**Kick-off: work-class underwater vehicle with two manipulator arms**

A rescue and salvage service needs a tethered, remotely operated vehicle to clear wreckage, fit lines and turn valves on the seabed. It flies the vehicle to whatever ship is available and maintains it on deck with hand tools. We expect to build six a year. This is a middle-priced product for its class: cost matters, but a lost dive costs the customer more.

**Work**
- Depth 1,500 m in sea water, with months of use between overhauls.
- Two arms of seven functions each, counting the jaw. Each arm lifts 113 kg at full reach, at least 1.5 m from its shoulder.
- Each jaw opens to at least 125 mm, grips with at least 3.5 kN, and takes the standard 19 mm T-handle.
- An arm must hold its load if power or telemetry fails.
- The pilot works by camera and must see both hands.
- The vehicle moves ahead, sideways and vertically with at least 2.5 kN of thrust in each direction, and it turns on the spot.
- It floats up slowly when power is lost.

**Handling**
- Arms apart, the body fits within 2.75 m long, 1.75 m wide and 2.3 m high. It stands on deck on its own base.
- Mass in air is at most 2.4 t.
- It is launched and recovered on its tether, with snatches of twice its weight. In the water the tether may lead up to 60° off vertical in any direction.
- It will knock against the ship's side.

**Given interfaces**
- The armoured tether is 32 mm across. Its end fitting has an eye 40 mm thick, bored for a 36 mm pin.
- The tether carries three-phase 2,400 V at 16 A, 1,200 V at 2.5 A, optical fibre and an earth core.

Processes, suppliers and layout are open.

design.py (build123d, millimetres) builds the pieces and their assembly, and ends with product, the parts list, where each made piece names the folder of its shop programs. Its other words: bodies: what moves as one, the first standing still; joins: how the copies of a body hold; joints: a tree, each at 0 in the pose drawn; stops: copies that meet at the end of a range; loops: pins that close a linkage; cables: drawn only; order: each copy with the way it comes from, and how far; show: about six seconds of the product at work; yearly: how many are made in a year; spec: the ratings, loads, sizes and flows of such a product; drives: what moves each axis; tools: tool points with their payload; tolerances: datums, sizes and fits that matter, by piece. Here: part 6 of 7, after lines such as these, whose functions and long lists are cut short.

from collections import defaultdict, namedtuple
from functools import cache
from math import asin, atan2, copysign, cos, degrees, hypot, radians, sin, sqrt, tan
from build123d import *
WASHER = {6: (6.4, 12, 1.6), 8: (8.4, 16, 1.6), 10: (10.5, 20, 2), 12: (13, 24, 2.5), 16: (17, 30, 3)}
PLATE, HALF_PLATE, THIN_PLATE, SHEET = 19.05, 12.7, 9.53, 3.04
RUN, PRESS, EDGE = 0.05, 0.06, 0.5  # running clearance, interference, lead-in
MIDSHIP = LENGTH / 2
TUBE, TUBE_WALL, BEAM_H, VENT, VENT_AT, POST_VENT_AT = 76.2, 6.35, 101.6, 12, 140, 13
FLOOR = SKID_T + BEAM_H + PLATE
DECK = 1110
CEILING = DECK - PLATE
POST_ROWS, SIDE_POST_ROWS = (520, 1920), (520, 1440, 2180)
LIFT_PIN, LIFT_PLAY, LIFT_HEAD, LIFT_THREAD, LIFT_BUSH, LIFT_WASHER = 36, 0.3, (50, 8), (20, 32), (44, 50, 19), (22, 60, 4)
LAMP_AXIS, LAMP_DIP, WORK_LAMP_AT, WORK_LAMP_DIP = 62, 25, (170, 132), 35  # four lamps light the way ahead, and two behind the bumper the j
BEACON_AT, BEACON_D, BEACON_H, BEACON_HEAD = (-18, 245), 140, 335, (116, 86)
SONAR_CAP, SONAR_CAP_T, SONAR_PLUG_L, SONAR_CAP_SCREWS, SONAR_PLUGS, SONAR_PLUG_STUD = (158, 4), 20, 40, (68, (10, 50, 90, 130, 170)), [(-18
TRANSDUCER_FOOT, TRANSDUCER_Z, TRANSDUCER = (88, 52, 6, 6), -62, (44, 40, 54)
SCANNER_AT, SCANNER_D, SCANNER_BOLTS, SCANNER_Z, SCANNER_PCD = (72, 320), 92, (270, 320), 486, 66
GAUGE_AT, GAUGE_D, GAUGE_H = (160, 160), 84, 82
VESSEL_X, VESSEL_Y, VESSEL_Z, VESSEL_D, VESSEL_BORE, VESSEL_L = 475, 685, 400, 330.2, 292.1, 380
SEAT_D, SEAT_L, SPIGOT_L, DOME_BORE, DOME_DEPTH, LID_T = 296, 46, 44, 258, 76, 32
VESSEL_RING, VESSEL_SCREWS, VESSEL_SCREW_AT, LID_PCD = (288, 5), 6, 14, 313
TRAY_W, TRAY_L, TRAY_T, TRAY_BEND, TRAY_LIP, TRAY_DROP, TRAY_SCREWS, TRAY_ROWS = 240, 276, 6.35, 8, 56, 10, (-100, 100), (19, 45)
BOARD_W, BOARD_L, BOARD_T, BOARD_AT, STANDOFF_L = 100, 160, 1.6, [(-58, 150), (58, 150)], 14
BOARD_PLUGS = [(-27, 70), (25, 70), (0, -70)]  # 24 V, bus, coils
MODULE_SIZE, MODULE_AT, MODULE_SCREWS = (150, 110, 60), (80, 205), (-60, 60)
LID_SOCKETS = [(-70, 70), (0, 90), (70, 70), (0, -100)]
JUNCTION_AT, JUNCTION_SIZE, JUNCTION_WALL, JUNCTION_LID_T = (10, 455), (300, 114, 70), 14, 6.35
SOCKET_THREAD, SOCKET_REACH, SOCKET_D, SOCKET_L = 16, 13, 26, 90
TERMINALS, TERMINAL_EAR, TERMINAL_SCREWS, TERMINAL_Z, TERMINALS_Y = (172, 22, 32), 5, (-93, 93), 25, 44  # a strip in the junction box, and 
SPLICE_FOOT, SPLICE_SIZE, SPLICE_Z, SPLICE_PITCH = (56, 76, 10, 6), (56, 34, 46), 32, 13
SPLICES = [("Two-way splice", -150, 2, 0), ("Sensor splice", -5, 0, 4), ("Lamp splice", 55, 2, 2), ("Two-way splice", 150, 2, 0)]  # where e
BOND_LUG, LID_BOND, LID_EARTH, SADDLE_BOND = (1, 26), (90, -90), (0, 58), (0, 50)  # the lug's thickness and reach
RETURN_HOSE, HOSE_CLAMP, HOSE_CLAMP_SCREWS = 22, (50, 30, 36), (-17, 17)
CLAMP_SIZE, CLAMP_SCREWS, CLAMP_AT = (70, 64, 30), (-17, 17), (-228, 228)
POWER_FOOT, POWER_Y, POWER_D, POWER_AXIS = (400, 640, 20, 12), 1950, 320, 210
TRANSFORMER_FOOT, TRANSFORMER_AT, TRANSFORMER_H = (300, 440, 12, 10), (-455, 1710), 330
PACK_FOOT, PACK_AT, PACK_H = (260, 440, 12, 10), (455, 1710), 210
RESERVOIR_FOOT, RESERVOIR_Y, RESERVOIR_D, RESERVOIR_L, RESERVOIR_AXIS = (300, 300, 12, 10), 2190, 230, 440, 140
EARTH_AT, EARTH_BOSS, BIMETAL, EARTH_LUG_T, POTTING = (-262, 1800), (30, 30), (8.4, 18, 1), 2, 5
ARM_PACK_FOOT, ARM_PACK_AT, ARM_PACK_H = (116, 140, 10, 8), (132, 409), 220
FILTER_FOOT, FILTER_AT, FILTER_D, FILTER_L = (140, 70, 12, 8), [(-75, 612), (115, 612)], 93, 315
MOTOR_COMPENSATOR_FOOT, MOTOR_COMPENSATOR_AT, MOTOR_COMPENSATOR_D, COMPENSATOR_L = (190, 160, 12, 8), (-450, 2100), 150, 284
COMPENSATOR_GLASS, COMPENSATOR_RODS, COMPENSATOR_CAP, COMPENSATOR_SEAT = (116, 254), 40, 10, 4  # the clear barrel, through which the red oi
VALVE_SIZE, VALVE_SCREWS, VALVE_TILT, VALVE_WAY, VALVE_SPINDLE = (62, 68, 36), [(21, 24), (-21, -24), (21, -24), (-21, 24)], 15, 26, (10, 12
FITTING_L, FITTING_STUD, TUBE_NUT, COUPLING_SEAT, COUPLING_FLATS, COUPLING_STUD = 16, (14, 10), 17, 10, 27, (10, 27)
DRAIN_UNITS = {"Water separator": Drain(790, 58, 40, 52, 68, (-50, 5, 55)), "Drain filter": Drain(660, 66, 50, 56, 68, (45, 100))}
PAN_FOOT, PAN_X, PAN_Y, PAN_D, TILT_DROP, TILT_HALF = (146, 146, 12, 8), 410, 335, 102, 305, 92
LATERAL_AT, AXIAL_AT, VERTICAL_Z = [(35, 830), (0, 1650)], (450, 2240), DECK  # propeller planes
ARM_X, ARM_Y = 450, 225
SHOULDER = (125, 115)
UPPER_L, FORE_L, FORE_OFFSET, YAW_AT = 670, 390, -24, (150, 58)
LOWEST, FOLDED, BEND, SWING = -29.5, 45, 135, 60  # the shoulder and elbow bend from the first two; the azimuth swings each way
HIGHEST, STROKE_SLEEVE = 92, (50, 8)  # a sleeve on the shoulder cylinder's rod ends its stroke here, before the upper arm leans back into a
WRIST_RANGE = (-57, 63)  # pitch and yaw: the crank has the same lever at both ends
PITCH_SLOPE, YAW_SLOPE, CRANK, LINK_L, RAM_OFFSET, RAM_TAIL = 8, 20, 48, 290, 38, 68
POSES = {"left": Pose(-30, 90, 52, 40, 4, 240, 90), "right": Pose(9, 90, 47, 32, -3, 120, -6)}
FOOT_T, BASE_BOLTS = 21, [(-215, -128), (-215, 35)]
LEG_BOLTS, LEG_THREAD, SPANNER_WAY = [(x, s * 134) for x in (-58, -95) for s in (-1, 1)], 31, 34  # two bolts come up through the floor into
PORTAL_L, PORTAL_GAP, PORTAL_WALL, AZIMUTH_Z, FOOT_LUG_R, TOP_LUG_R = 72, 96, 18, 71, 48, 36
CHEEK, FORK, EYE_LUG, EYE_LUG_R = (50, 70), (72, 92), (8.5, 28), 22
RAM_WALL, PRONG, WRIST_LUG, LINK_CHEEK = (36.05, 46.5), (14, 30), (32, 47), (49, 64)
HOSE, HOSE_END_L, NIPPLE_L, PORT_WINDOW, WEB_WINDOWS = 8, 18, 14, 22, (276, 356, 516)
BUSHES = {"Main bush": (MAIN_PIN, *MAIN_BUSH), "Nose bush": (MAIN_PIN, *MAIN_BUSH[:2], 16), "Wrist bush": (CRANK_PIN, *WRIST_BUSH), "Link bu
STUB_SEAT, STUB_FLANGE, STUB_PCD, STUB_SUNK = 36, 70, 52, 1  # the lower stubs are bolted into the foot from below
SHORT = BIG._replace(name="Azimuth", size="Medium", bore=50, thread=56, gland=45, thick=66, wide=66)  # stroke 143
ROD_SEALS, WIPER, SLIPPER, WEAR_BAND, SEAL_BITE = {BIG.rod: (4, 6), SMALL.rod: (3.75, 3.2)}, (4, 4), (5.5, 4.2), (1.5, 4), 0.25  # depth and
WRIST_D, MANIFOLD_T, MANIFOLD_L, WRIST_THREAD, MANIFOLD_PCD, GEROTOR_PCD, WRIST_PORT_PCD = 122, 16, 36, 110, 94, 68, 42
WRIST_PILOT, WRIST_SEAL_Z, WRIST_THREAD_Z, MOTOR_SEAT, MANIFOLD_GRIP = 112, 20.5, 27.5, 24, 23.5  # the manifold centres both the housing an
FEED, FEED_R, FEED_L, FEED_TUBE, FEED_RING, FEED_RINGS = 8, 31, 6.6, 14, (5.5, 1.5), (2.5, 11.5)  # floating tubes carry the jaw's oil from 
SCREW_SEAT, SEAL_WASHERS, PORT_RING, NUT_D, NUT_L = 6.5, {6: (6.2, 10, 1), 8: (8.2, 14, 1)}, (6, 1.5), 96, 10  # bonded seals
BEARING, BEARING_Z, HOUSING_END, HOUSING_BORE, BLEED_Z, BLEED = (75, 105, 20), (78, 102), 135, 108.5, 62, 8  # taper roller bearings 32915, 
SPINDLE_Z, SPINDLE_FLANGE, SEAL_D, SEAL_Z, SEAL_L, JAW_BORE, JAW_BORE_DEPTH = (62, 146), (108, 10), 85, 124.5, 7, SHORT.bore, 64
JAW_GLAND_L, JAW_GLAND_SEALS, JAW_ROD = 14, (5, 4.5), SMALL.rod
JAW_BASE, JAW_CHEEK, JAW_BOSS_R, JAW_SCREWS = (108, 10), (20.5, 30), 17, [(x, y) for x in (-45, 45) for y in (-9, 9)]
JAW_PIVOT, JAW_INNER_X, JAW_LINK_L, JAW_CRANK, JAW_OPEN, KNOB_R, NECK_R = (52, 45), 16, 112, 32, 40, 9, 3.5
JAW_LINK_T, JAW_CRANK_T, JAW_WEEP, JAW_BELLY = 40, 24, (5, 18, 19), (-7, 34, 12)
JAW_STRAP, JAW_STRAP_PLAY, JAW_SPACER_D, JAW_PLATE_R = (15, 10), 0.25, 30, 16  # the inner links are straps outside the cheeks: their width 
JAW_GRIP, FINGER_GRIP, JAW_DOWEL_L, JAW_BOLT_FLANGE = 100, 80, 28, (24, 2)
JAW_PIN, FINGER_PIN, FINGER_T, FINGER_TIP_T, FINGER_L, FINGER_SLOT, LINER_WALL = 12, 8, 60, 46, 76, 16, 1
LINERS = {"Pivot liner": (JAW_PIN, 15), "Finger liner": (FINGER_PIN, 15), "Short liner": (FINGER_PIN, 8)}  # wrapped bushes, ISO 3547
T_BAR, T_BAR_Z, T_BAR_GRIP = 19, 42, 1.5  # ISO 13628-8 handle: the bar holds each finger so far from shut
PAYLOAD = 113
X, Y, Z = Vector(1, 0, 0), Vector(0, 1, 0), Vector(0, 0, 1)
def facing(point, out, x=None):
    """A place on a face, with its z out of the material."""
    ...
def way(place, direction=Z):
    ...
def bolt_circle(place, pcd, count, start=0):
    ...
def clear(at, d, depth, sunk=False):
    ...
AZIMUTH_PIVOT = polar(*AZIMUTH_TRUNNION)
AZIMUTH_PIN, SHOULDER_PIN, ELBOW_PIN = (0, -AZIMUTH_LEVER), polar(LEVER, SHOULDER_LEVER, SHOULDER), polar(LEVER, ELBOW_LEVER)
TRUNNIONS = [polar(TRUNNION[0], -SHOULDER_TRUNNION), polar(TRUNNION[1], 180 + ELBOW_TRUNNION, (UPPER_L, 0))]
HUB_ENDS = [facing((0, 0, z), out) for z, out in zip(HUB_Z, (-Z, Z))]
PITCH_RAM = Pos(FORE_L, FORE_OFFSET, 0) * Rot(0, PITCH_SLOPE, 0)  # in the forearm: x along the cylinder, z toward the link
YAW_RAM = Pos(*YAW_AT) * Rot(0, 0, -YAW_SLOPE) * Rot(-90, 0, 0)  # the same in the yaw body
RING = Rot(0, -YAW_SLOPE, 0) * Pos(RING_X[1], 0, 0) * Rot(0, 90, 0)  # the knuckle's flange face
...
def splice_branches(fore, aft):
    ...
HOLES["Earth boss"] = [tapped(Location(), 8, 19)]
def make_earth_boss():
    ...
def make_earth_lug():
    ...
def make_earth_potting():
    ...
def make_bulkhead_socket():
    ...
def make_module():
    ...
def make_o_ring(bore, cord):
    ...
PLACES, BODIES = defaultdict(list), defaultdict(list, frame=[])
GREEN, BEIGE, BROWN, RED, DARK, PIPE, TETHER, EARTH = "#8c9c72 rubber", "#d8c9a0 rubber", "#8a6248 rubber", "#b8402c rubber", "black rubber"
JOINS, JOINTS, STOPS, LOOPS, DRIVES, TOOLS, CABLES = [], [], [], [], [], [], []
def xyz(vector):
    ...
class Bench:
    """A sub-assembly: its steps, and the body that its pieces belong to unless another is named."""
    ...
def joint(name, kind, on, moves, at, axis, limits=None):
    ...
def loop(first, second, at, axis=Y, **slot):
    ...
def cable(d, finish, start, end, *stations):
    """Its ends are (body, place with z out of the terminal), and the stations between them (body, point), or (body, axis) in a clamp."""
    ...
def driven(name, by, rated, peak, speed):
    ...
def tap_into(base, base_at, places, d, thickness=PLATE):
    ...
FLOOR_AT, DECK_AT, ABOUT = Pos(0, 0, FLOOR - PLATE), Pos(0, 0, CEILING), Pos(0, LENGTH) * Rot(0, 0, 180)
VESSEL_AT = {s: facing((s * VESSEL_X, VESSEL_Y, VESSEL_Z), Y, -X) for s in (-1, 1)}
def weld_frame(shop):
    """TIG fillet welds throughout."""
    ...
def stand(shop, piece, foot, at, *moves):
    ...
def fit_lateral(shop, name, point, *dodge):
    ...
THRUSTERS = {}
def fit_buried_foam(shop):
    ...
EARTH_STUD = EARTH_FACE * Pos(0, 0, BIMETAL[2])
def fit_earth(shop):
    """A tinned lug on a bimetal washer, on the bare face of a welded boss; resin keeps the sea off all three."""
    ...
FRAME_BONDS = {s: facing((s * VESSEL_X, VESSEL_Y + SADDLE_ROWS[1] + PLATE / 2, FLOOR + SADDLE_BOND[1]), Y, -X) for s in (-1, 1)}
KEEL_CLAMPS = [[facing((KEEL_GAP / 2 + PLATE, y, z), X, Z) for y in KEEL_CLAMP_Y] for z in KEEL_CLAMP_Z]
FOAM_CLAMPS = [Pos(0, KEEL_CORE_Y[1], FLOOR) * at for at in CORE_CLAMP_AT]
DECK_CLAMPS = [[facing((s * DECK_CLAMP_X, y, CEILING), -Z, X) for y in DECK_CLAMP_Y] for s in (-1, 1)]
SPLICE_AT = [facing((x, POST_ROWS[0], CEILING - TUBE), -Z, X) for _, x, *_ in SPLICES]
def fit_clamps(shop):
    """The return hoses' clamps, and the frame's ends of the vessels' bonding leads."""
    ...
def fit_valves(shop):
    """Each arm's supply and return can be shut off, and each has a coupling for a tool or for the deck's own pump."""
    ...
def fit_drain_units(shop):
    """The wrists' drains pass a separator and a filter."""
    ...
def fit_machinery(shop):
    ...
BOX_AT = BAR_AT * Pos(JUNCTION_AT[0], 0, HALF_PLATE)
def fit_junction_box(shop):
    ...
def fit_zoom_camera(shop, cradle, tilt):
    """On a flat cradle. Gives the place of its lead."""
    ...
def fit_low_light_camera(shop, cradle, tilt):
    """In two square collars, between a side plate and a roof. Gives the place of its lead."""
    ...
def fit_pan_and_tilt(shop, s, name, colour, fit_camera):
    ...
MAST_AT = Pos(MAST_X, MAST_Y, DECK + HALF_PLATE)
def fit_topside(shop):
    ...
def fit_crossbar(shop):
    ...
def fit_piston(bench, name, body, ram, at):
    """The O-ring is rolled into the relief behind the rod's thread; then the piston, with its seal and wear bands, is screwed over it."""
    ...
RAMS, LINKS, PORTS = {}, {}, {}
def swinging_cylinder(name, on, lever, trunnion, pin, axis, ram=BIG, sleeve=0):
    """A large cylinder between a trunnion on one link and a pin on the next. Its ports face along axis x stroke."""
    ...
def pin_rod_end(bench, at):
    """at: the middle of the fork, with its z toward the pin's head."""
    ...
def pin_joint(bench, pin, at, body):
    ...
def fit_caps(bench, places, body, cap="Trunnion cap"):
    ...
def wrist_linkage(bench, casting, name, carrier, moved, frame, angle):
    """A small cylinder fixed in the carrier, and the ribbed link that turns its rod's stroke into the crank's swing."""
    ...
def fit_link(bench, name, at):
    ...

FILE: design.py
def fit_fingers(hand, arm, palm, body):
    """Each finger rides on a bell crank between the cheeks, and on two straps outside them, which the side plates keep on their dowels."""
    spin, slide, halves = arm + " spindle", arm + " jaw rod", {"a": palm, "b": palm * Rot(0, 0, 180)}
    for half, at in halves.items():
        guide = at * Pos(JAW_INNER_X, 0, JAW_PIVOT[1])
        hand.drive("Jaw dowel", [guide * side((0, 0), s * (JAW_GRIP / 2 - JAW_DOWEL_L)) for s in (-1, 1)], 40, spin, press=body)
        for s, face in ((-1, "front"), (1, "rear")):
            name, seat = f"{arm} {face} strap {half}", guide * side((0, 0), s * (JAW_CHEEK[1] + JAW_STRAP_PLAY), 90)
            strap = Bench(name, name)
            strap.drive("Short liner", [seat * Pos(x, 0, (THIN_PLATE - LINERS["Short liner"][1]) / 2) for x in (0, JAW_LINK_L)], 25, press=strap.fit("Inner jaw link", seat))
            hand.take(strap, way(seat) * 40)
            joint(name, "hinge", spin, name, guide, Y, (0, JAW_OPEN))
            loop(f"{arm} finger {half}", name, guide * Pos(0, 0, JAW_LINK_L))
    for s in (-1, 1):
        cheek = palm * side((0, JAW_PIVOT[1]), s * JAW_CHEEK[1])
        hand.drive("Jaw spacer", [cheek * Pos(i * JAW_PIVOT[0], 0) for i in (-1, 1)], 30, spin)
        hand.drive("Jaw plate", [cheek * Pos(0, 0, JAW_SPACER_L)], 30, spin)
    for head, (half, at) in zip((-1, 1), halves.items()):
        outer, finger, shoe = [f"{arm} {part} {half}" for part in ("outer link", "finger", "shoe")]
        pivot, tip = [at * Pos(JAW_PIVOT[0], 0, JAW_PIVOT[1] + z) for z in (0, JAW_LINK_L)]
        crank, knob = Bench(outer, outer), pivot * Pos(KNOB[0], 0, KNOB[1])
        link = crank.fit("Outer jaw link", pivot)
        for liner, eye in (("Pivot liner", pivot), ("Finger liner", tip)):
            crank.drive(liner, [eye * side((0, 0), s * JAW_LINK_T / 2) * Pos(0, 0, -LINERS[liner][1]) for s in (-1, 1)], 25, press=link)
        crank.fit("Jaw shoe", knob, way(knob, Y) * 40, body=shoe)
        hand.take(crank, way(pivot, X) * 70)
        hand.drive("Finger dowel", [tip * side((0, 0), FINGER_T / 2) * Pos(0, 0, -FINGER_T)], 80, finger, press=hand.fit("Finger", tip, way(palm) * 100, body=finger))
        for screw, d, axis, grip, on in (("Jaw pivot screw", 10, pivot, JAW_GRIP, spin), ("Finger screw", 6, tip * Pos(-JAW_SPAN, 0), FINGER_GRIP, finger)):
            tail = axis * side((0, 0), -head * grip / 2)
            hand.drive(screw, [axis * side((0, 0), head * grip / 2)], grip + 30, on)
            hand.drive(f"Washer M{d}", [tail], 25, on)
            hand.drive(f"Lock nut M{d}", [tail * Pos(0, 0, WASHER[d][2])], 25, on)
        joint(outer, "hinge", spin, outer, pivot, Y, (0, JAW_OPEN))
        joint(finger, "hinge", outer, finger, tip, -Y, (0, JAW_OPEN))
        joint(shoe, "slide", slide, shoe, knob, -X, (0, JAW_CRANK + KNOB[0]))
        loop(shoe, outer, knob)


def build_hand(arm, knuckle_at, pose):
    """Knuckle, bent adapter, wrist and jaw."""
    knuckle, spin, slide = arm + " knuckle", arm + " spindle", arm + " jaw rod"
    adapter = knuckle_at * RING * Rot(0, 0, -90 + pose.clock)
    at = adapter * ADAPTER_TOP
    turning, out = at * Rot(0, 0, 90 + pose.roll), way(at)
    hand, motor, cartridge, jaw = Bench(arm + " hand", knuckle), Bench(arm + " motor", knuckle), Bench(arm + " cartridge", knuckle), Bench(arm + " jaw", spin)
    casting = hand.fit("Knuckle", knuckle_at)
    hand.drive("Wrist bush", [knuckle_at * side((0, CRANK), s * WRIST_LUG[1]) for s in (-1, 1)], 30, press=casting)
    hand.zinc("Knuckle", knuckle_at)
    elbow = hand.fit("Wrist adapter", adapter, way(adapter) * 40)
    hand.screws("Cap screw", 8, 35, [knuckle_at * p for p in RING_SCREWS])
    hand.dowels("Wrist adapter", adapter, elbow)
    motor.dowels("Wrist manifold", at, motor.fit("Wrist manifold", at))
    motor.drive("Port seal", [at * p * Pos(0, 0, -PORT_SEAT / 2) for p in MOTOR_PORTS], 10)
    gerotor = [motor.place("Gerotor case", at * Pos(0, 0, MOTOR_SEAT)), motor.place("Gerotor shaft", turning * Pos(0, 0, MOTOR_SEAT), spin)]
    motor.step(gerotor, out * 30)
    motor.sealed(6, 30, [at * p * Pos(0, 0, -SCREW_SEAT) for p in bolt_circle(Rot(180, 0, 0), GEROTOR_PCD, 8, 22.5)])
    PORTS[arm + " wrist"] = [at * p for p in WRIST_PORTS]
    motor.hose_ends(PORTS[arm + " wrist"])
    motor.fit("Wrist seal", at * Pos(0, 0, WRIST_SEAL_Z), out * 80)
    for k, socket in enumerate(FEEDS_AT):
        feed, tube = Bench(f"{arm} feed {k + 1}", spin), turning * socket * Pos(0, 0, 0.2 - FEED_L)
        feed.fit("Feed tube", tube)
        for z, move in zip(FEED_RINGS, (10, -10)):
            feed.fit("Feed seal", tube * Pos(0, 0, z), out * move)
        motor.take(feed, out * 20)
    hand.take(motor, out * 40)
    hand.sealed(6, 35, bolt_circle(at * Pos(0, 0, MANIFOLD_GRIP), MANIFOLD_PCD, 6, 30))
    housing = cartridge.fit("Wrist housing", at)
    cartridge.fit("Bearing spacer", at * Pos(0, 0, BEARING_Z[0] + BEARING[2]), out * 60, body=spin)
    for z, move in zip(BEARING_Z, (-90, 50)):
        rings = [cartridge.place("Bearing outer ring", at * Pos(0, 0, z)), cartridge.place("Bearing inner ring", at * Pos(0, 0, z), spin)]
        cartridge.step(rings, out * move)
        JOINS.append([rings[0], housing, "press"])
    cartridge.fit("Shaft seal", at * Pos(0, 0, SEAL_Z), out * 30, press=housing)
    cartridge.fit("Retaining ring", at * Pos(0, 0, SEAL_Z + SEAL_L + RUN), out * 30)
    cartridge.dowels("Wrist spindle", turning, cartridge.fit("Wrist spindle", turning, out * 100, body=spin), spin)
    cartridge.fit("Clamp nut", turning * Pos(0, 0, BEARING_Z[0]), -out * 90, body=spin)
    hand.take(cartridge, out * 90)
    hand.drive("Bleed plug", [at * BLEED_PORT], 20)
    palm = turning * SPINDLE_TOP
    body = jaw.fit("Jaw body", palm)
    rod = jaw.fit("Jaw rod", palm, out * 140, body=slide)
    nose, (static, running) = Bench(arm + " jaw gland", spin), JAW_GLAND_SEALS
    nose.fit("Jaw gland", palm * Pos(0, 0, -JAW_GLAND_L))
    nose.fit("Medium gland seal", palm * Pos(0, 0, static - JAW_GLAND_L), -out * 20)
    nose.fit("Small rod seal", palm * Pos(0, 0, running - JAW_GLAND_L), out * 20)
    nose.fit("Small wiper", palm * Pos(0, 0, -WIPER[1] / 2), out * 20)
    jaw.take(nose, -out * 70)
    ram = fit_piston(jaw, arm + " jaw", slide, SHORT, palm * Pos(0, 0, JAW_PISTON_Z))
    hand.take(jaw, out * 80)
    hand.screws("Cap screw", 8, 20, [palm * Pos(*p, JAW_BASE[1]) for p in JAW_SCREWS], spin)
    joint(arm + " roll", "hinge", knuckle, spin, at, Z)
    driven(arm + " roll", gerotor, 205, 230, 210)  # 70 cm3 at 207 bar
    joint(arm + " jaw", "slide", spin, slide, palm, Z, (0, JAW_STROKE))
    driven(arm + " jaw", [f"Wrist spindle-{len(PLACES['Wrist spindle'])}", ram], 31000, 40000, 11)  # it shuts by pulling: 4.2 kN on each finger
    fit_fingers(hand, arm, palm, body)
    TOOLS.append({"on": body, "at": xyz((palm * Pos(0, 0, JAW_PIVOT[1] + JAW_LINK_L + T_BAR_Z)).position), "payload_kg": PAYLOAD})
    LINKS[knuckle] = knuckle_at
    return hand


def build_arm(arm, base_at, pose):
    block, upper, fore, yaw, knuckle = [f"{arm} {link}" for link in ("azimuth block", "upper arm", "forearm", "yaw body", "knuckle")]
    block_at = base_at * Rot(0, 0, pose.azimuth)
    upper_at = block_at * Pos(SHOULDER[0], 0, SHOULDER[1]) * Rot(0, -pose.shoulder, 0)
    fore_at = upper_at * Pos(UPPER_L, 0, 0) * Rot(0, 180 - pose.elbow, 0)
    yaw_at = fore_at * PITCH_RAM * Rot(0, pose.pitch, 0)
    knuckle_at = yaw_at * YAW_RAM * Rot(0, pose.yaw, 0)
    LINKS.update({arm + " base": base_at, block: block_at, upper: upper_at, fore: fore_at, yaw: yaw_at})
    lateral = way(block_at, Y)
    # The pistons bottom just past these ranges, before the links meet. A cylinder's lever shortens toward the ends of its range, so each drive is rated there.
    joint(arm + " azimuth", "hinge", "frame", block, base_at, Z, (-SWING - pose.azimuth, SWING - pose.azimuth))
    joint(arm + " shoulder", "hinge", block, upper, upper_at, -Y, (LOWEST - pose.shoulder, HIGHEST - pose.shoulder))
    joint(arm + " elbow", "hinge", upper, fore, fore_at, -Y, (FOLDED - pose.elbow, FOLDED + BEND - pose.elbow))
    joint(arm + " pitch", "hinge", fore, yaw, yaw_at, Y, [end - pose.pitch for end in WRIST_RANGE])
    joint(arm + " yaw", "hinge", yaw, knuckle, knuckle_at, Y, [end - pose.yaw for end in WRIST_RANGE])
    whole, turret, boom, forearm, wrist = Bench(arm + " arm"), Bench(block, block), Bench(upper, upper), Bench(fore, fore), Bench(yaw, yaw)

    casting = turret.fit("Azimuth block", block_at)
    turret.drive("Main bush", [block_at * p for p in HUB_ENDS], 40, press=casting)
    turret.zinc("Azimuth block", block_at)
    pin = block_at * side(SHOULDER_PIN, -1e-9)
    cylinder, parts = swinging_cylinder(arm + " shoulder", upper, block, upper_at * Pos(TRUNNIONS[0][0], 0, TRUNNIONS[0][1]), pin, lateral, sleeve=STROKE_SLEEVE[1])
    turret.take(cylinder, way(block_at, X) * 150)
    pin_rod_end(turret, pin)
    driven(arm + " shoulder", parts, 2070, 4270, 25)  # push at 207 bar at the low end of its range, and at the lever's best
    pin = block_at * Pos(*AZIMUTH_PIN, AZIMUTH_Z)
    cylinder, parts = swinging_cylinder(arm + " azimuth", "frame", block, base_at * Pos(*AZIMUTH_PIVOT, AZIMUTH_Z), pin, Z, SHORT)
    turret.take(cylinder, way(RAMS[arm + " azimuth"]) * -100)
    pin_rod_end(turret, pin)
    whole.fit("Arm base", base_at)
    whole.take(turret, way(RAMS[arm + " azimuth"]) * 110, way(base_at, Y) * 50, way(base_at, X) * 340)
    stubs = [base_at * at * Pos(0, 0, -STUB_SUNK) for at in BASE_STUBS]
    whole.drive("Trunnion stub", stubs, 50)
    whole.screws("Sunk screw", 6, 16, [at * h.at for at in stubs for h in HOLES["Trunnion stub"]])
    for at, cap in zip(BASE_CAPS, ("Azimuth cap", "Trunnion cap")):
        fit_caps(whole, [base_at * at], "frame", cap)
    whole.zinc("Arm base", base_at)
    whole.hose_ends(PORTS[arm + " azimuth"], 40, arm + " azimuth barrel")
    driven(arm + " azimuth", parts, 1070, 3300, 25)  # pull at 207 bar at the end of its range, and push in the middle

    casting = boom.fit("Upper arm", upper_at)
    boom.drive("Main bush", [upper_at * side((x, 0), s * CHEEK[1]) for x in (0, UPPER_L) for s in (-1, 1)], 40, press=casting)
    boom.zinc("Upper arm", upper_at)
    casting = forearm.fit("Forearm", fore_at)
    forearm.zinc("Forearm", fore_at)
    forearm.drive("Nose bush", [fore_at * PITCH_RAM * side((0, 0), s * PRONG[1]) for s in (-1, 1)], 30, press=casting)
    pin = fore_at * side(ELBOW_PIN, -1e-9)
    cylinder, parts = swinging_cylinder(arm + " elbow", upper, fore, upper_at * Pos(TRUNNIONS[1][0], 0, TRUNNIONS[1][1]), pin, -lateral)
    forearm.take(cylinder, way(fore_at) * -100)
    pin_rod_end(forearm, pin)
    driven(arm + " elbow", parts, 1500, 4270, 30)  # push at 207 bar with the arm folded (straight, 1710), and at the lever's best
    pitch_link, parts = wrist_linkage(forearm, casting, arm + " pitch", fore, yaw, fore_at * PITCH_RAM, pose.pitch)
    driven(arm + " pitch", parts, 790, 1570, 45)  # push at 207 bar at the ends of its range, and in the middle
    boom.take(forearm, way(upper_at) * -250)
    pin_joint(boom, "Main pin", fore_at * ELBOW_KEEPER, fore)
    fit_caps(boom, [upper_at * p for p in CAP_PLACES[2:]], upper)
    whole.take(boom, way(upper_at, X) * 420)
    pin_joint(whole, "Main pin", block_at * SHOULDER_KEEPER, block)
    fit_caps(whole, [upper_at * p for p in CAP_PLACES[:2]], upper)

    casting = wrist.fit("Yaw body", yaw_at)
    wrist.drive("Wrist bush", [yaw_at * side((0, CRANK), s * WRIST_LUG[1]) for s in (-1, 1)], 16, press=casting)
    wrist.zinc("Yaw body", yaw_at)
    wrist.drive("Nose bush", [yaw_at * YAW_RAM * side((0, 0), s * PRONG[1]) for s in (-1, 1)], 30, press=casting)
    yaw_link, parts = wrist_linkage(wrist, casting, arm + " yaw", yaw, knuckle, yaw_at * YAW_RAM, pose.yaw)
    driven(arm + " yaw rod", parts, 25000, 25000, 38)  # its pull at 207 bar, to which a relief at 160 bar holds its push: 600 to 1200 N m, 45 degrees a second
    wrist.take(build_hand(arm, knuckle_at, pose), way(yaw_at, X) * 100)
    pin_joint(wrist, "Wrist pin", knuckle_at * YAW_KEEPER, knuckle)
    fit_link(wrist, arm + " yaw", yaw_link)
    whole.take(wrist, way(yaw_at, X) * 400)
    pin_joint(whole, "Wrist pin", yaw_at * PITCH_KEEPER, yaw)
    fit_link(whole, arm + " pitch", pitch_link)
    return whole


SHOP = Bench("vehicle")
weld_frame(SHOP)
fit_valves(SHOP)
fit_lateral(SHOP, "bow", LATERAL_AT[0], Y * 35)
fit_buried_foam(SHOP)
fit_earth(SHOP)
fit_clamps(SHOP)
fit_machinery(SHOP)
fit_drain_units(SHOP)
fit_junction_box(SHOP)
fit_crossbar(SHOP)
fit_pan_and_tilt(SHOP, -1, "left", "White", fit_zoom_camera)
fit_pan_and_tilt(SHOP, 1, "right", "Black", fit_low_light_camera)
for s, name in ((-1, "left"), (1, "right")):
    base_at = Pos(s * ARM_X, ARM_Y, FLOOR) * Rot(0, 0, -90)
    stand(SHOP, "Arm valve pack", ARM_PACK_FOOT, Pos(s * ARM_X + ARM_PACK_AT[0], ARM_PACK_AT[1], FLOOR), Z * 20, -Y * 500)
    SHOP.take(build_arm(name, base_at, POSES[name]), Z * 20, -Y * 750)
    SHOP.on_washers("Bolt", 16, 40, [base_at * Pos(*p, FOOT_T) for p in BASE_BOLTS], 280, far=280)
    tap_into("Floor plate", FLOOR_AT, [base_at * Pos(*p) for p in BASE_BOLTS], 16)
    under = [base_at * facing((*p, -PLATE), -Z) for p in LEG_BOLTS]
    SHOP.on_washers("Bolt", 16, 50, under, 130, far=160)
    HOLES["Floor plate"] += [clear(FLOOR_AT.inverse() * at, 16, PLATE) for at in under]
fit_topside(SHOP)

# ================================================================ hoses and cables
# Rails: 2400 V 16 A (tether to pump motor); 1200 V 2.5 A (tether to transformer); 120 V 25 A (transformer to both vessels' converters, and through the
# left one's dimmers and the junction box to six lamps of 2.1 A); 24 V 20 A in each vessel (DC converter to the boards, to multiplexer or gyro, and over the
# terminal strip to the junction box from the left vessel and to the thruster pack from the right one). The tether's earth core reaches the frame at a stud
# of its own; each vessel's supply brings an earth core to a stud inside its lid, and two leads bond lid and tube to the frame and its anodes.
# Commands: the tether's fibre is spliced in the transformer's junction to a lead of its own to the multiplexer. From there one RS-485 line runs over the
# strips of the left vessel, the junction box and the right vessel to the thruster pack's own drivers, with 120 ohm at these two ends only; the four valve
# driver boards and the gyro hang on short stubs. Each vessel's two boards switch one arm pack's 15 coils of 0.5 A. The packs' pilot checks are the brakes.
# Video, serial lines and 24 V for cameras, pan and tilt units, sonars, beacon and gauge cross the junction box's strip; one lead from each upper plug takes
# them to a moulded splice. The stop button at the console opens the tether's contactor; without 24 V each pack's isolation valve shuts.
# Oil: 207 bar 115 L/min from the pump to the thruster pack and, through two shut-off valves, to the arm packs; back through the filters to the reservoir.
# The case drains of the thrusters, and those of the wrists after a water separator and a filter, meet in the thruster pack's drain gallery; it and the pump's case drain go straight to the reservoir.
# Compensators hold the pump motor, transformer, junction box and all three valve packs 0.35 to 0.7 bar over the sea.
LANE = HOSE + 0.3

def lead(d, finish, start, end, *points):
    cable(d, finish, ("frame", start), ("frame", end), *[("frame", p if isinstance(p, Axis) else Vector(p)) for p in points])


def arm_hoses(arm, pack):
    """Two hoses to each cylinder and five to the wrist: round a slack loop behind the arch, past both sides of the hub, down behind the shoulder's pin and
    up in front of it, through the back of the upper arm, and down inside the forearm. The bight round the pin unwinds as the arm is lowered."""
    base, block, upper, fore, yaw, knuckle = [f"{arm} {link}" for link in ("base", "azimuth block", "upper arm", "forearm", "yaw body", "knuckle")]
    nipples = [("frame", pack * ARM_PACK_PORTS[k]) for k in (1, 2, 0, 4, 3, 5, 8, 6, 7, 11, 10, 9, 12, 13, 14)]

    def hose(finish, body, port, bundle, lane, *own):
        """A station of the bundle is a link, a point in it, how steeply the bundle falls there, and its heading if it turns."""
        places = [(link, Pos(point) * Rot(0, 0, sum(turn)) * Rot(0, fall, 0) * Pos(0, lane[0] * LANE, lane[1] * LANE)) for link, point, fall, *turn in bundle] + [(link, Pos(point)) for link, point in own]
        cable(HOSE, finish, nipples.pop(0), (body, port * Pos(0, 0, HOSE_END_L)), *[("frame" if link == base else link, (LINKS[link] * at).position) for link, at in places])

    def bight(s):
        return [(block, (55, s * 38, 196), 12), (block, (80, s * 35, 168), 78), (block, (89, s * 37, 104), 72), (block, (128, s * 37, 86), 4), (upper, (0, s * 37, -37), 8), (upper, (43, s * 37, -30), -40, s * -9), (upper, (125, s * 36, 62), -40)]

    arch = [(base, (-222, -60, 184), 0, -82), (base, (-173, -110, 184), 0), (base, (-118, -61, 186), 0, 79), (base, (-103, 16, 188), 0, 55), (base, (-50, 50, 191), -4)]
    boom = [(base, (-237, -73, 168), -6, -103), (base, (-199, -142, 188), -6, -15), (base, (-107, -93, 184), 0, 46), (base, (-51, -50, 191), -4, 15), (block, (10, -43, 195), 0), *bight(-1), (upper, (193, -29, 76), 0), (upper, (271, -26, 59), 0, 16)]
    elbow = [*arch, (block, (8, 44, 197), 0), *bight(1), (upper, (187, 32, 69), 0), (upper, (278, 26, 66), 0), (upper, (500, 27, 67), 0), (upper, (586, 29, 67), 3), (upper, (637, 34, 57), 18), (upper, (682, 35, 42), 27, -11),
             (fore, (-30, 36, 11), -54, 10), (fore, (-7, 36, 25), 2, 6), (fore, (22, 36, 23), 39, 22), (fore, (70, 44, 8), -4, -23), (fore, (96, 46, -1), 7, 3), (fore, (148, 40, 2), 5, -31)]
    wrist = [*elbow, (fore, (194, -25, -36), 8, -33), (fore, (247, -20, -54), 0, 5), (fore, (383, -25, -36), 20, 6), (yaw, (36, 3, -10), -9, 9), (yaw, (58, 19, 0), 28, 48)]
    hand = [*wrist, (yaw, (152, 40, -1), -16, 7), (knuckle, (43, 0, 12), -50, 42)]
    for k, lane in zip({"left": (4, 0, 3, 1, 2), "right": (3, 4, 2, 0, 1)}[arm], ((-1, 1), (0, 1), (-1, 0), (0, 0), (-1, -1))):
        hose(DARK, knuckle, PORTS[arm + " wrist"][k], hand, lane)
    hose(DARK, yaw, PORTS[arm + " yaw"][0], wrist, (1, 1))
    hose(DARK, yaw, PORTS[arm + " yaw"][1], wrist[:-3], (1, 0), (fore, (290, -3, -61)), (fore, (318, 31, -41)), (yaw, (-37, 54, -19)), (yaw, (-39, 69, -2)))
    hose(DARK, fore, PORTS[arm + " pitch"][0], wrist[:-4], (0, -1), (fore, (281, -11, -73)))
    hose(DARK, fore, PORTS[arm + " pitch"][1], elbow, (1, -1), (fore, (189, 1, -23)))
    for port, lane, point in zip(PORTS[arm + " elbow"], ((0.5, 0.5), (-0.5, 0.5)), ((336, -6, 79), (514, -2, 64))):
        hose(BROWN, arm + " elbow barrel", port, boom, lane, (upper, point))
    hose(RED, arm + " shoulder barrel", PORTS[arm + " shoulder"][0], boom[:-1], (-0.5, -0.5), (upper, (236, -8, 56)), (upper, (282, 0, 47)))
    hose(RED, arm + " shoulder barrel", PORTS[arm + " shoulder"][1], boom[:-3], (0.5, -0.5), (upper, (65, 3, 43)), (upper, (124, -6, 56)))
    hose(BROWN, arm + " azimuth barrel", PORTS[arm + " azimuth"][0], [], (0, 0), (base, (-202, 31, 87)), (base, (-253, 62, 53)), (base, (-293, 58, 64)))
    hose(BROWN, arm + " azimuth barrel", PORTS[arm + " azimuth"][1], [], (0, 0))


def on_strip(strip, x, s):
    """A way into a terminal strip, from one side or the other."""
    return strip * facing((x, s * TERMINALS[1] / 2, TERMINAL_Z), Y * s)


def in_lug(lug):
    return lug * facing((BOND_LUG[1], 0, 3.5), X)


def vessel_wiring(s, at):
    """The lid's middle socket brings 120 V and the earth, the outboard one the bus, and the inboard one takes both boards' outputs to the arm's valves.
    The lower one brings the tether's fibre into the left vessel, and takes bus and 24 V from the right one to the thrusters. The strip shares both out."""
    lid = at * Pos(0, 0, VESSEL_L)
    tray, (front, rear), half = lid * facing((0, -TRAY_DROP, -SPIGOT_L), Y, X), MODULE_AT, MODULE_SIZE[0] / 2
    valves, supply, bus, lower = [lid * facing((-s * x, y, -SPIGOT_L), -Z) for x, y in LID_SOCKETS]

    def terminal(side, y):
        return tray * facing((side * half, y, -MODULE_SIZE[2] / 2), X * side)

    def strip(x, side=1):
        return on_strip(tray * Pos(0, TERMINALS_Y, TRAY_T), x, side)

    def wire(d, finish, start, end, *points):
        lead(d, finish, start, end, *[(tray * Pos(p)).position for p in points])
        if start in (valves, supply, bus, lower):  # it comes through the lid from the back of its socket
            CABLES[-1]["through"].insert(0, ["frame", xyz((start * Pos(0, 0, SOCKET_REACH - SPIGOT_L - LID_T)).position), xyz(way(start))])

    for k, (x, y) in zip((-1, 1), BOARD_AT):
        power_plug, bus_plug, coil_plug = [tray * Pos(x + i, y + j, STANDOFF_L + BOARD_T) for i, j in BOARD_PLUGS]
        wire(4, RED, terminal(k, front + 35), power_plug, (k * 112, 124, -28), (k * 132, 150, 4), (k * 105, 190, 52))
        wire(4, DARK, strip(k * 16), bus_plug, (k * 18, 110, 40), (x + BOARD_PLUGS[1][0], 186, 44))
        wire(6, DARK, valves, coil_plug, *([(x, 50, 70)] if k == s else [(s * 40, 42, 78), (k * 40, 70, 60)]))
    wire(6, RED, supply, terminal(s, front - 20), (s * 25, 32, 100), (s * 108, 42, 52), (s * 134, 50, 2), (s * 114, 58, -28))
    wire(3, EARTH, supply, in_lug(lid * INNER_STUD), (18, 20, 100), (48, 12, 86))
    wire(4, RED, tray * facing((0, front + MODULE_SIZE[1] / 2, -30), Y), tray * facing((0, rear - MODULE_SIZE[1] / 2, -30), -Y))
    wire(4, RED, terminal(-s, front + 10), strip(-s * 80), (-s * 112, 92, -24), (-s * 128, 94, 10), (-s * 104, 86, 36))  # 24 V to the strip
    wire(4, DARK, terminal(s, rear + 35), strip(s * 80), (s * 112, 238, -28), (s * 131, 222, 6), (s * 112, 160, 66), (s * 90, 96, 42))  # the bus, from the multiplexer or to the gyro
    wire(4, DARK, bus, strip(-s * 48, -1), (-s * 50, 20, 78), (-s * 30, 11, 56))  # the bus to the junction box, and from the left vessel 24 V too
    if s < 0:
        wire(4, BEIGE, lower, tray * facing((0, rear, -MODULE_SIZE[2]), -Z), (0, 140, -100))
        wire(6, DARK, bus, terminal(-s, rear - 30), (-s * 100, 42, 58), (-s * 134, 72, 2), (-s * 116, 118, -50), (-s * 108, 160, -40))  # video and serial lines
        wire(6, RED, supply, terminal(s, rear - 30), (s * 22, 48, 96), (s * 104, 62, 54), (s * 134, 80, 2), (s * 116, 120, -50), (s * 108, 160, -40))  # 120 V to the dimmers
        wire(6, RED, bus, terminal(-s, rear), (-s * 94, 56, 64), (-s * 134, 58, 2), (-s * 104, 112, -66), (-s * 112, 184, -50))  # and from them to the lamps
    else:
        wire(4, DARK, lower, strip(-72, -1), (-40, 24, -86), (-112, 24, -50), (-130, 18, 4), (-100, 14, 32))  # bus and 24 V to the thruster pack
    for stud, *points in ((BOND_STUD, (70, -200, 10)), (TUBE_STUD, (0, -190, 30), (54, -208, -6))):
        lead(4, EARTH, in_lug(lid * stud), in_lug(FRAME_BONDS[s]), *[(lid * Pos(p)).position for p in points])


def junction_wiring():
    """Each socket's supply cores and its signal cores end on the strip, whose bridges share them out."""
    for socket in SOCKET_PLACES:
        x, y, _ = socket.position
        for finish, shift in ((RED, -4), (DARK, 4)):
            lead(4, finish, BOX_AT * Pos(shift, 0) * socket * facing((0, 0, -SOCKET_REACH), -Z), on_strip(BOX_AT * Pos(0, 0, JUNCTION_WALL), max(-76, min(76, x)) + shift, 1 if y > 0 else -1))


def through(clamp, heading):
    """The two ends of a hose clamp's bore, in the order of the heading."""
    ends = sorted([(clamp * Pos(0, s * HOSE_CLAMP[1] / 2, HOSE_CLAMP[2] / 2)).position for s in (-1, 1)], key=heading.dot)
    return [Axis(end, ends[1] - ends[0]) for end in ends]


def plug(socket):
    return socket * Pos(0, 0, SOCKET_L)


TOP, BOTTOM = [plug(BOX_AT * p) for p in SOCKET_PLACES[:4]], [plug(BOX_AT * p) for p in SOCKET_PLACES[4:]]
LEFT, RIGHT = [[plug(VESSEL_AT[s] * Pos(*p, VESSEL_L + LID_T)) for p in LID_SOCKETS] for s in (-1, 1)]
TRANSFORMER, PACK = [Pos(*TRANSFORMER_AT, FLOOR) * p for p in TRANSFORMER_PORTS], [Pos(*PACK_AT, FLOOR) * p for p in PACK_PORTS]
FEEDS, DRAINS = [Feeds(*[at * p for p in ARM_PACK_FEEDS]) for at in PLACES["Arm valve pack"]], [Pos(*PACK_AT, FLOOR) * p for p in PACK_DRAINS]
SUCTION, DELIVERY = [facing((s * 85, POWER_Y - 470, FLOOR + POWER_AXIS), X * s) for s in (-1, 1)]
ARM_TAPS, MOTOR = [facing((0, POWER_Y + y, FLOOR + POWER_AXIS + 85), Z) for y in (-520, -470)], facing((0, POWER_Y + 250, FLOOR + POWER_AXIS + POWER_D / 2 - 12), Z)
TANK_AT = Pos(0, RESERVOIR_Y, CEILING - RESERVOIR_AXIS)
RETURNS, TANK_OUTLET = [TANK_AT * facing((s * 130, 8 - RESERVOIR_D / 2, 0), -Y) for s in (-1, 1)], TANK_AT * facing((-150, 0, 8 - RESERVOIR_D / 2), -Z)
FILTERS = [[Pos(*at, CEILING - 44) * Rot(0, 0, s * a) * facing((s * 34, 0, 0), X * s) for a in (68, 24, -20)] for s, at in zip((-1, 1), FILTER_AT)]  # from an arm, from the thrusters, to the reservoir
VALVES = [[at * side((0, VALVE_SIZE[2] / 2), copysign(VALVE_SIZE[1] / 2 + 4, -at.position.X)), at * facing((0, 0, -HALF_PLATE - 4), -Z)] for at in PLACES["Needle valve"]]  # the upper and the rear port
CROSS_PORTS = [at * side((0, VALVE_SIZE[2] / 2), copysign(COUPLING_FLATS / 2, at.position.X)) for at in PLACES["Quick coupling"][:2]]
SEPARATOR, DRAIN_FILTER = [[PLACES[name][0] * at for at in drain_ports(unit)] for name, unit in DRAIN_UNITS.items()]
COMPENSATORS = [at * Pos(0, 0, COMPENSATOR_L) for at in PLACES["Compensator"] + PLACES["Motor compensator"]]
COMPENSATOR_TEES = [at * Pos(0, 30, COMPENSATOR_GLASS[1] + COMPENSATOR_CAP) for at in PLACES["Compensator"][:2]]
MOTOR_FILL, PUMP_DRAIN = facing((12 - POWER_D / 2, POWER_Y + 200, FLOOR + POWER_AXIS), -X), facing((0, POWER_Y - 420, FLOOR + POWER_AXIS + 85), Z)
TANK_DRAINS = [TANK_AT * facing((s * 50, 8 - RESERVOIR_D / 2, 0), -Y) for s in (-1, 1)]
MOTORS = {name: [at * THRUSTER_SHAFT * Pos(*p, 330) for p in ((0, -20), (0, 20), (-26, 0))] for name, at in THRUSTERS.items()}  # two work ports and the case drain
FILLS, LEVEL_SENSOR = [BOX_AT * at * Pos(0, 0, HOSE_END_L) for at in FILL_PORTS], TANK_AT * facing((150, 0, 8 - RESERVOIR_D / 2), -Z)
LAMPS = [at * lamp_head(-LAMP_DIP) * facing((0, 0, -70), -Z) for at in PLACES["Lamp"]]
WORK_LAMPS = [at * lamp_head(-WORK_LAMP_DIP) * facing((0, 21, -58), Y) for at in PLACES["Work lamp"]]
BULLET = PLACES["Tether termination"][0]
LEFT_WAYS, SENSOR_WAYS, LAMP_WAYS, RIGHT_WAYS = [[at * p for p in splice_branches(*branches)] for (_, _, *branches), at in zip(SPLICES, SPLICE_AT)]
for arm, pack in zip(POSES, PLACES["Arm valve pack"]):
    arm_hoses(arm, pack)
for s, at in VESSEL_AT.items():
    vessel_wiring(s, at)
junction_wiring()
# power
cable(20, TETHER, ("termination", BULLET * Pos(0, 0, 200)), ("termination", facing((-40, MIDSHIP, 2050), -Z)))
cable(16, DARK, ("termination", BULLET * facing((0, 38, 85), Y)), ("frame", TRANSFORMER[0]), *[("frame", Vector(p)) for p in ((10, 1470, 1700), (25, 1480, 1400), (25, 1470, 1220), (0, 1480, 1100), (-75, 1470, 930), (-230, 1470, 730))])
lead(16, DARK, TRANSFORMER[5], MOTOR, (-330, 1980, 570), (-160, 2170, 580))
lead(8, EARTH, TRANSFORMER[4], EARTH_STUD * facing((32, 0, 5), X), (-440, 1815, 540), (-330, 1730, 520), (-270, 1680, 380), (-262, 1690, 190))
lead(12, DARK, TRANSFORMER[1], LEFT[1], (-470, 1370, 530), (-475, 1260, 500))
lead(12, DARK, TRANSFORMER[2], RIGHT[1], (-80, 1500, 525), (5, 1475, 530), (115, 1440, 525), (275, 1380, 510))
# control, cameras and sensors
lead(10, BEIGE, TRANSFORMER[6], LEFT[3], (-485, 1445, 530), (-480, 1325, 405))
lead(14, BEIGE, BOTTOM[0], RIGHT[0], (34, 447, 242), (111, 541, 267), (175, 680, 290), (245, 760, 305), (250, 910, 330), (332, 1226, 374))
lead(12, RED, BOTTOM[1], LEFT[2], (45, 490, 245), (-90, 630, 255), (-185, 695, 270), (-245, 770, 285), (-250, 945, 310), (-330, 1190, 355))
lead(12, GREEN, LEFT[0], FEEDS[0].coils, (-455, 1195, 695), (-465, 870, 765), (-450, 700, 730), (-405, 560, 580), (-365, 460, 490))
lead(12, GREEN, RIGHT[2], FEEDS[1].coils, (379, 1215, 678), (381, 855, 764), (369, 696, 736), (374, 559, 581), (470, 440, 510))
lead(10, DARK, RIGHT[3], PACK[0], (470, 1235, 315), (440, 1380, 415))
lead(8, DARK, PACK[1], LEVEL_SENSOR, (395, 1770, 555), (355, 1845, 600), (300, 1945, 655))
for finish, socket, splice in zip((DARK, BEIGE, BEIGE, DARK), TOP, SPLICE_AT):
    lead(12, finish, socket, splice * Pos(0, 0, SPLICE_SIZE[2]))
for s, finish, (motors, video) in ((-1, DARK, LEFT_WAYS), (1, BEIGE, RIGHT_WAYS[::-1])):
    sockets = [Pos(s * PAN_X, PAN_Y, CEILING - 36) * Rot(0, 0, -s * a) * facing((0, PAN_D / 2, 0), Y) for a in (0, 25)]
    lead(8, finish, motors, sockets[0], (s * 200, 462, 995), (s * 330, 455, 998), (s * 400, 435, 1040))
    lead(10, DARK, video, sockets[1], (s * 185, 448, 984), (s * 330, 440, 984), (s * 440, 440, 1020))
SONAR_LEADS = [at * Pos(0, 0, SONAR_PLUG_L) for at in PLACES["Sonar plug"]]
lead(8, DARK, SENSOR_WAYS[0], SONAR_LEADS[0], (-8, 578, 1005), (10, 594, 1075), (10, 594, 1150), (-40, 565, 1240), (-155, 460, 1335), (-152, 300, 1372), (-150, 130, 1372), (-140, 20, 1380), (-85, -35, 1388))
lead(6, DARK, SONAR_LEADS[1], PLACES["Sonar transducer"][0] * facing((0, TRANSDUCER[1] / 2, TRANSDUCER[2] - 10), Y), (-9, -16, 1374))
lead(8, DARK, SENSOR_WAYS[2], MAST_AT * facing((*SCANNER_AT, SCANNER_Z - 40), -Z), (12, 575, 1005), (20, 589, 1075), (20, 589, 1150), (25, 565, 1260), (48, 445, 1380), (50, 430, 1480))
lead(8, DARK, SENSOR_WAYS[1], PLACES["Beacon"][0] * facing((0, BEACON_D / 2, 60), Y), (0, 592, 1000), (8, 607, 1075), (8, 607, 1150), (-10, 570, 1270))
lead(8, RED, SENSOR_WAYS[3], facing((GAUGE_AT[0], GAUGE_AT[1] + GAUGE_D / 2, DECK + 50), Y), (24, 580, 1008), (30, 596, 1075), (32, 596, 1150), (95, 505, 1225), (125, 340, 1170))
# lamps
lead(10, BEIGE, LAMP_WAYS[2], LAMPS[0], (36, 600, 991), (14, 625, 1075), (10, 625, 1150), (-20, 595, 1270), (-130, 505, 1340), (-175, 385, 1445), (-250, 380, 1615), (-585, 350, 1625), (-655, 375, 1730), (-570, 420, 1845))
lead(10, BEIGE, LAMP_WAYS[3], LAMPS[3], (50, 600, 992), (29, 622, 1075), (30, 624, 1151), (80, 567, 1268), (139, 383, 1441), (229, 381, 1595), (345, 370, 1630), (401, 365, 1635), (590, 350, 1625), (655, 375, 1730), (570, 420, 1845))
lead(8, DARK, LAMP_WAYS[0], WORK_LAMPS[0], (-30, 380, 985), (-150, 240, 985))
lead(8, DARK, LAMP_WAYS[1], WORK_LAMPS[1], (100, 380, 985), (160, 240, 985))
for a, b in ((0, 1), (3, 2)):
    lead(8, BEIGE, LAMPS[a], LAMPS[b], (LAMPS[a].position + LAMPS[b].position) / 2 + Y * 60)
# oil: supply
lead(42, DARK, TANK_OUTLET, SUCTION, (-165, 2095, 670), (-195, 1865, 555), (-245, 1565, 405))
lead(28, DARK, DELIVERY, PACK[2], (290, 1525, 470), (365, 1565, 445))
lead(14, DARK, ARM_TAPS[0], VALVES[2][1], (-265, 1375, 510), (-255, 1150, 330), (-241, 789, 216), (-283, 688, 216), (-299, 610, 240))
lead(14, DARK, ARM_TAPS[1], VALVES[3][1], (255, 1420, 514), (260, 1150, 290), (241, 789, 214), (282, 687, 213), (299, 611, 240))
lead(14, BROWN, VALVES[2][0], FEEDS[0].pressure, (-324, 522, 355), (-327, 538, 491), (-315, 441, 503))
lead(14, DARK, VALVES[3][0], FEEDS[1].pressure, (330, 505, 390), (450, 465, 455), (555, 435, 440))
# oil: return
lead(14, GREEN, FEEDS[0].tank, VALVES[0][1], (-298, 440, 481), (-300, 520, 501), (-263, 588, 428), (-229, 594, 354))
lead(14, GREEN, FEEDS[1].tank, VALVES[1][1], (560, 460, 480), (420, 500, 480), (290, 589, 420), (234, 594, 351))
for s, (inlet, *_), (top, _) in zip((-1, 1), FILTERS, VALVES):
    clamp = [(s * CLAMP_AT[1], POST_ROWS[0] - TUBE / 2 - HALF_PLATE - CLAMP_SIZE[2] / 2, JUNCTION_AT[1] + k * CLAMP_SIZE[1] / 2) for k in (1, -1)]
    lead(9.5, PIPE, inlet, top, (inlet.position.X + s * 28, 676, 1000), (inlet.position.X + s * 52, 630, 948), (s * 215, 595, 900), (s * 225, 595, 780), (s * 228, 595, 650), (s * 228, 550, 580), (s * 228, 480, 548), *[Axis(p, -Z) for p in clamp])
lead(9.5, PIPE, *CROSS_PORTS)  # it shares the arms' returns between both filters
# The thrusters' returns pass under both lateral jets, clamped to a keel plate and its foam; the filters' go aft in clamps along the top rails.
LOW_RUN, HIGH_RUN = [[p for clamp in row for p in through(clamp, -Y)] for row in KEEL_CLAMPS]
lead(RETURN_HOSE, GREEN, PACK[16], FILTERS[0][1], (350, 1859, 448), (236, 1762, 492), (223, 1646, 599), *LOW_RUN, (193, 907, 606), (158, 870, 608), *through(FOAM_CLAMPS[0], -X), (-272, 707, 666), (-235, 704, 864), (-210, 695, 950))
lead(RETURN_HOSE, GREEN, PACK[17], FILTERS[1][1], (563, 1846, 498), (544, 1709, 627), (440, 1649, 684), (297, 1599, 724), *HIGH_RUN, (233, 936, 624), *through(FOAM_CLAMPS[1], -Y), (160, 645, 701), (237, 759, 917), (225, 735, 1012))
for s, clamps, (*_, outlet), inlet in zip((-1, 1), DECK_CLAMPS, FILTERS, RETURNS):
    lead(RETURN_HOSE, GREEN, outlet, inlet, (s * 300, 582, 1055), (s * 490, 584, 1060), (s * 578, 660, 1070), *[p for clamp in clamps for p in through(clamp, Y)], (s * 565, 1810, 1066), (s * 470, 1850, 1060), (s * 260, 1845, 1030), (s * 160, 1900, 975))
# oil: case drains
lead(8, BROWN, FEEDS[0].drain, SEPARATOR[0], (-245, 400, 480), (-195, 480, 560), (-194, 560, 660), (-209, 559, 737))
lead(8, BROWN, FEEDS[1].drain, SEPARATOR[1], (569, 408, 501), (381, 470, 560), (150, 560, 602), (-34, 538, 687))
lead(8, BEIGE, SEPARATOR[2], DRAIN_FILTER[0], (-62, 583, 730), (-75, 563, 649))
lead(8, BROWN, DRAIN_FILTER[1], DRAINS[0], (-40, 640, 570), (140, 685, 470), (235, 740, 430), (250, 900, 415), (335, 1205, 430), (440, 1510, 415))
lead(10, DARK, MOTORS["left vertical"][2], DRAINS[1], (-465, 1310, 670), (-105, 1455, 670), (240, 1420, 652), (500, 1410, 620))
lead(10, DARK, MOTORS["right vertical"][2], DRAINS[2], (435, 1365, 615), (445, 1530, 485))
lead(10, DARK, MOTORS["bow lateral"][2], DRAINS[3], (430, 860, 840), (415, 1070, 580), (430, 1660, 425))
lead(10, DARK, MOTORS["stern lateral"][2], DRAINS[4], (430, 1680, 750), (450, 1720, 555))
lead(10, DARK, MOTORS["left axial"][2], DRAINS[5], (-409, 1852, 869), (-5, 1890, 860), (430, 1795, 430))
lead(10, DARK, MOTORS["right axial"][2], DRAINS[6], (320, 1835, 720), (385, 1845, 575))
lead(16, GREEN, DRAINS[7], TANK_DRAINS[1], (370, 1940, 575), (340, 1955, 630))
lead(16, GREEN, PUMP_DRAIN, TANK_DRAINS[0], (-15, 1680, 660), (-35, 1855, 825))
# oil: compensation and thrusters
lead(10, BEIGE, COMPENSATORS[4], MOTOR_FILL, (-405, 2105, 475), (-180, 2150, 350))
lead(8, BEIGE, COMPENSATOR_TEES[0], FEEDS[0].compensator, (-398, 660, 740), (-395, 592, 637), (-366, 450, 540))
lead(8, BEIGE, COMPENSATOR_TEES[1], FEEDS[1].compensator, (415, 658, 741), (452, 604, 628), (521, 443, 537))
lead(8, BEIGE, COMPENSATORS[0], FILLS[0], (-360, 640, 660), (-320, 480, 560), (-260, 410, 480))
lead(8, BEIGE, COMPENSATORS[1], FILLS[1], (341, 647, 652), (306, 485, 574), (261, 404, 491))
lead(8, BEIGE, COMPENSATORS[2], TRANSFORMER[3], (-490, 1585, 695))
lead(8, BEIGE, COMPENSATORS[3], PACK[3], (485, 1545, 705), (505, 1575, 515))
lead(16, DARK, PACK[4], MOTORS["left vertical"][0], (100, 1505, 565), (-25, 1505, 575), (-180, 1465, 605), (-295, 1365, 630))
lead(16, DARK, PACK[5], MOTORS["left vertical"][1], (190, 1580, 560), (90, 1550, 550), (-15, 1515, 595), (-215, 1415, 630))
lead(16, DARK, PACK[6], MOTORS["right vertical"][0], (390, 1450, 530), (400, 1390, 600))
lead(16, DARK, PACK[7], MOTORS["right vertical"][1], (470, 1565, 530), (460, 1475, 585))
lead(16, DARK, PACK[8], MOTORS["bow lateral"][0], (415, 1415, 565), (420, 1355, 600), (425, 1270, 650), (430, 1125, 730))
lead(16, DARK, PACK[9], MOTORS["bow lateral"][1], (475, 1445, 580), (465, 1305, 630), (460, 1230, 665), (455, 1150, 705))
lead(16, DARK, PACK[10], MOTORS["stern lateral"][0], (400, 1740, 495), (395, 1730, 575))
lead(16, DARK, PACK[11], MOTORS["stern lateral"][1], (505, 1730, 505), (480, 1700, 615))
lead(16, DARK, PACK[12], MOTORS["left axial"][0], (150, 1765, 570), (55, 1760, 650), (-10, 1760, 715), (-130, 1780, 700))
lead(16, DARK, PACK[13], MOTORS["left axial"][1], (220, 1780, 585), (125, 1780, 635), (-15, 1795, 690), (-90, 1790, 740))
lead(16, DARK, PACK[14], MOTORS["right axial"][0], (430, 1815, 505), (460, 1840, 565))
lead(16, DARK, PACK[15], MOTORS["right axial"][1], (515, 1850, 455), (485, 1830, 615))


def copies(name, piece):
    return [place * piece for place in PLACES[name]]


if __name__ == "__main__":
    assembly = Compound(children=[
        *copies("Bottom beam", make_bottom_beam()),  # Bottom beam
        *copies("Bottom rail", make_bottom_rail()),  # Bottom rail
        *copies("Left bottom rail", make_left_bottom_rail()),  # Left bottom rail
        *copies("Bow beam", make_bow_beam()),  # Bow beam
        *copies("Corner plate", make_corner_plate()),  # Corner plate
        *copies("Bow post", make_bow_post()),  # Bow post
        *copies("Bottom tie", make_bottom_tie()),  # Bottom tie
        *copies("Floor plate", make_floor_plate()),  # Floor plate
        *copies("Crossbar stay", make_crossbar_stay()),  # Crossbar stay
        *copies("Upright", make_upright()),  # Upright
        *copies("Keel plate", make_keel_plate()),  # Keel plate
        *copies("Saddle", make_saddle()),  # Saddle
        *copies("Junction bar", make_junction_bar()),  # Junction bar
        *copies("Top rail", make_top_rail()),  # Top rail
        *copies("Top tie", make_top_tie()),  # Top tie
        *copies("Deck plate", make_deck_plate()),  # Deck plate
        *copies("Bumper backing", make_bumper_backing()),  # Bumper backing
        *copies("Corner band", make_corner_band()),  # Corner band
        *copies("Side band", make_side_band()),  # Side band
        *copies("Guard bracket", make_guard_bracket()),  # Guard bracket
        *copies("Guard gusset", make_guard_gusset()),  # Guard gusset
        *copies("Lift lug", make_lift_lug()),  # Lift lug
        *copies("Lift web", make_lift_web()),  # Lift web
        *copies("Lift beam", make_lift_beam()),  # Lift beam
        *copies("Lift toggle", make_lift_toggle()),  # Lift toggle
        *copies("Toggle pin", make_toggle_pin()),  # Toggle pin
        *copies("Lift bush", make_bush(*BUSHES["Lift bush"])),  # Lift bush
        *copies("Lift pin", make_lift_pin()),  # Lift pin
        *copies("Lift washer", ring(*LIFT_WASHER)),  # Lift washer
        *copies("Skid", make_skid()),  # Skid
        *copies("Upper keel core", foam_block("Upper keel core")),  # Upper keel core
        *copies("Lower keel core", foam_block("Lower keel core")),  # Lower keel core
        *copies("Belly core", foam_block("Belly core")),  # Belly core
        *copies("Bow core", foam_block("Bow core")),  # Bow core
        *copies("Earth lug", make_earth_lug()),  # Earth lug
        *copies("Earth boss", make_earth_boss()),  # Earth boss
        *copies("Bimetal washer", ring(*BIMETAL)),  # Bimetal washer
        *copies("Earth potting", make_earth_potting()),  # Earth potting
        *copies("Power unit", make_power_unit()),  # Power unit
        *copies("Transformer", make_transformer()),  # Transformer
        *copies("Thruster valve pack", make_thruster_valve_pack()),  # Thruster valve pack
        *copies("Needle valve", make_needle_valve()),  # Needle valve
        *copies("Valve handle", make_valve_handle()),  # Valve handle
        *copies("Tube fitting", make_tube_fitting()),  # Tube fitting
        *copies("Long valve tube", make_long_valve_tube()),  # Long valve tube
        *copies("Short valve tube", make_short_valve_tube()),  # Short valve tube
        *copies("Quick coupling", make_quick_coupling()),  # Quick coupling
        *copies("Valve stand", make_valve_stand()),  # Valve stand
        *copies("Bar pad", make_bar_pad()),  # Bar pad
        *copies("Separator bracket", make_separator_bracket()),  # Separator bracket
        *copies("Water separator", make_drain_head(DRAIN_UNITS["Water separator"])),  # Water separator
        *copies("Separator bowl", make_drain_bowl(DRAIN_UNITS["Water separator"])),  # Separator bowl
        *copies("Drain filter", make_drain_head(DRAIN_UNITS["Drain filter"])),  # Drain filter
        *copies("Drain filter can", make_drain_bowl(DRAIN_UNITS["Drain filter"])),  # Drain filter can
        *copies("Thruster", make_thruster()),  # Thruster
        *copies("Propeller", make_propeller()),  # Propeller
        *copies("Tray", make_tray()),  # Tray
        *copies("Tray guide", make_tray_guide()),  # Tray guide
        *copies("Standoff", ring(3, 4.2, STANDOFF_L)),  # Standoff
        *copies("DC converter", make_module()),  # DC converter
        *copies("Multiplexer", make_module()),  # Multiplexer
        *copies("Valve driver board", make_valve_driver_board()),  # Valve driver board
        *copies("Vessel lid", make_vessel_lid()),  # Vessel lid
        *copies("Vessel seal", make_o_ring(*VESSEL_RING)),  # Vessel seal
        *copies("Bulkhead socket", make_bulkhead_socket()),  # Bulkhead socket
        *copies("Vessel dome", make_vessel_dome()),  # Vessel dome
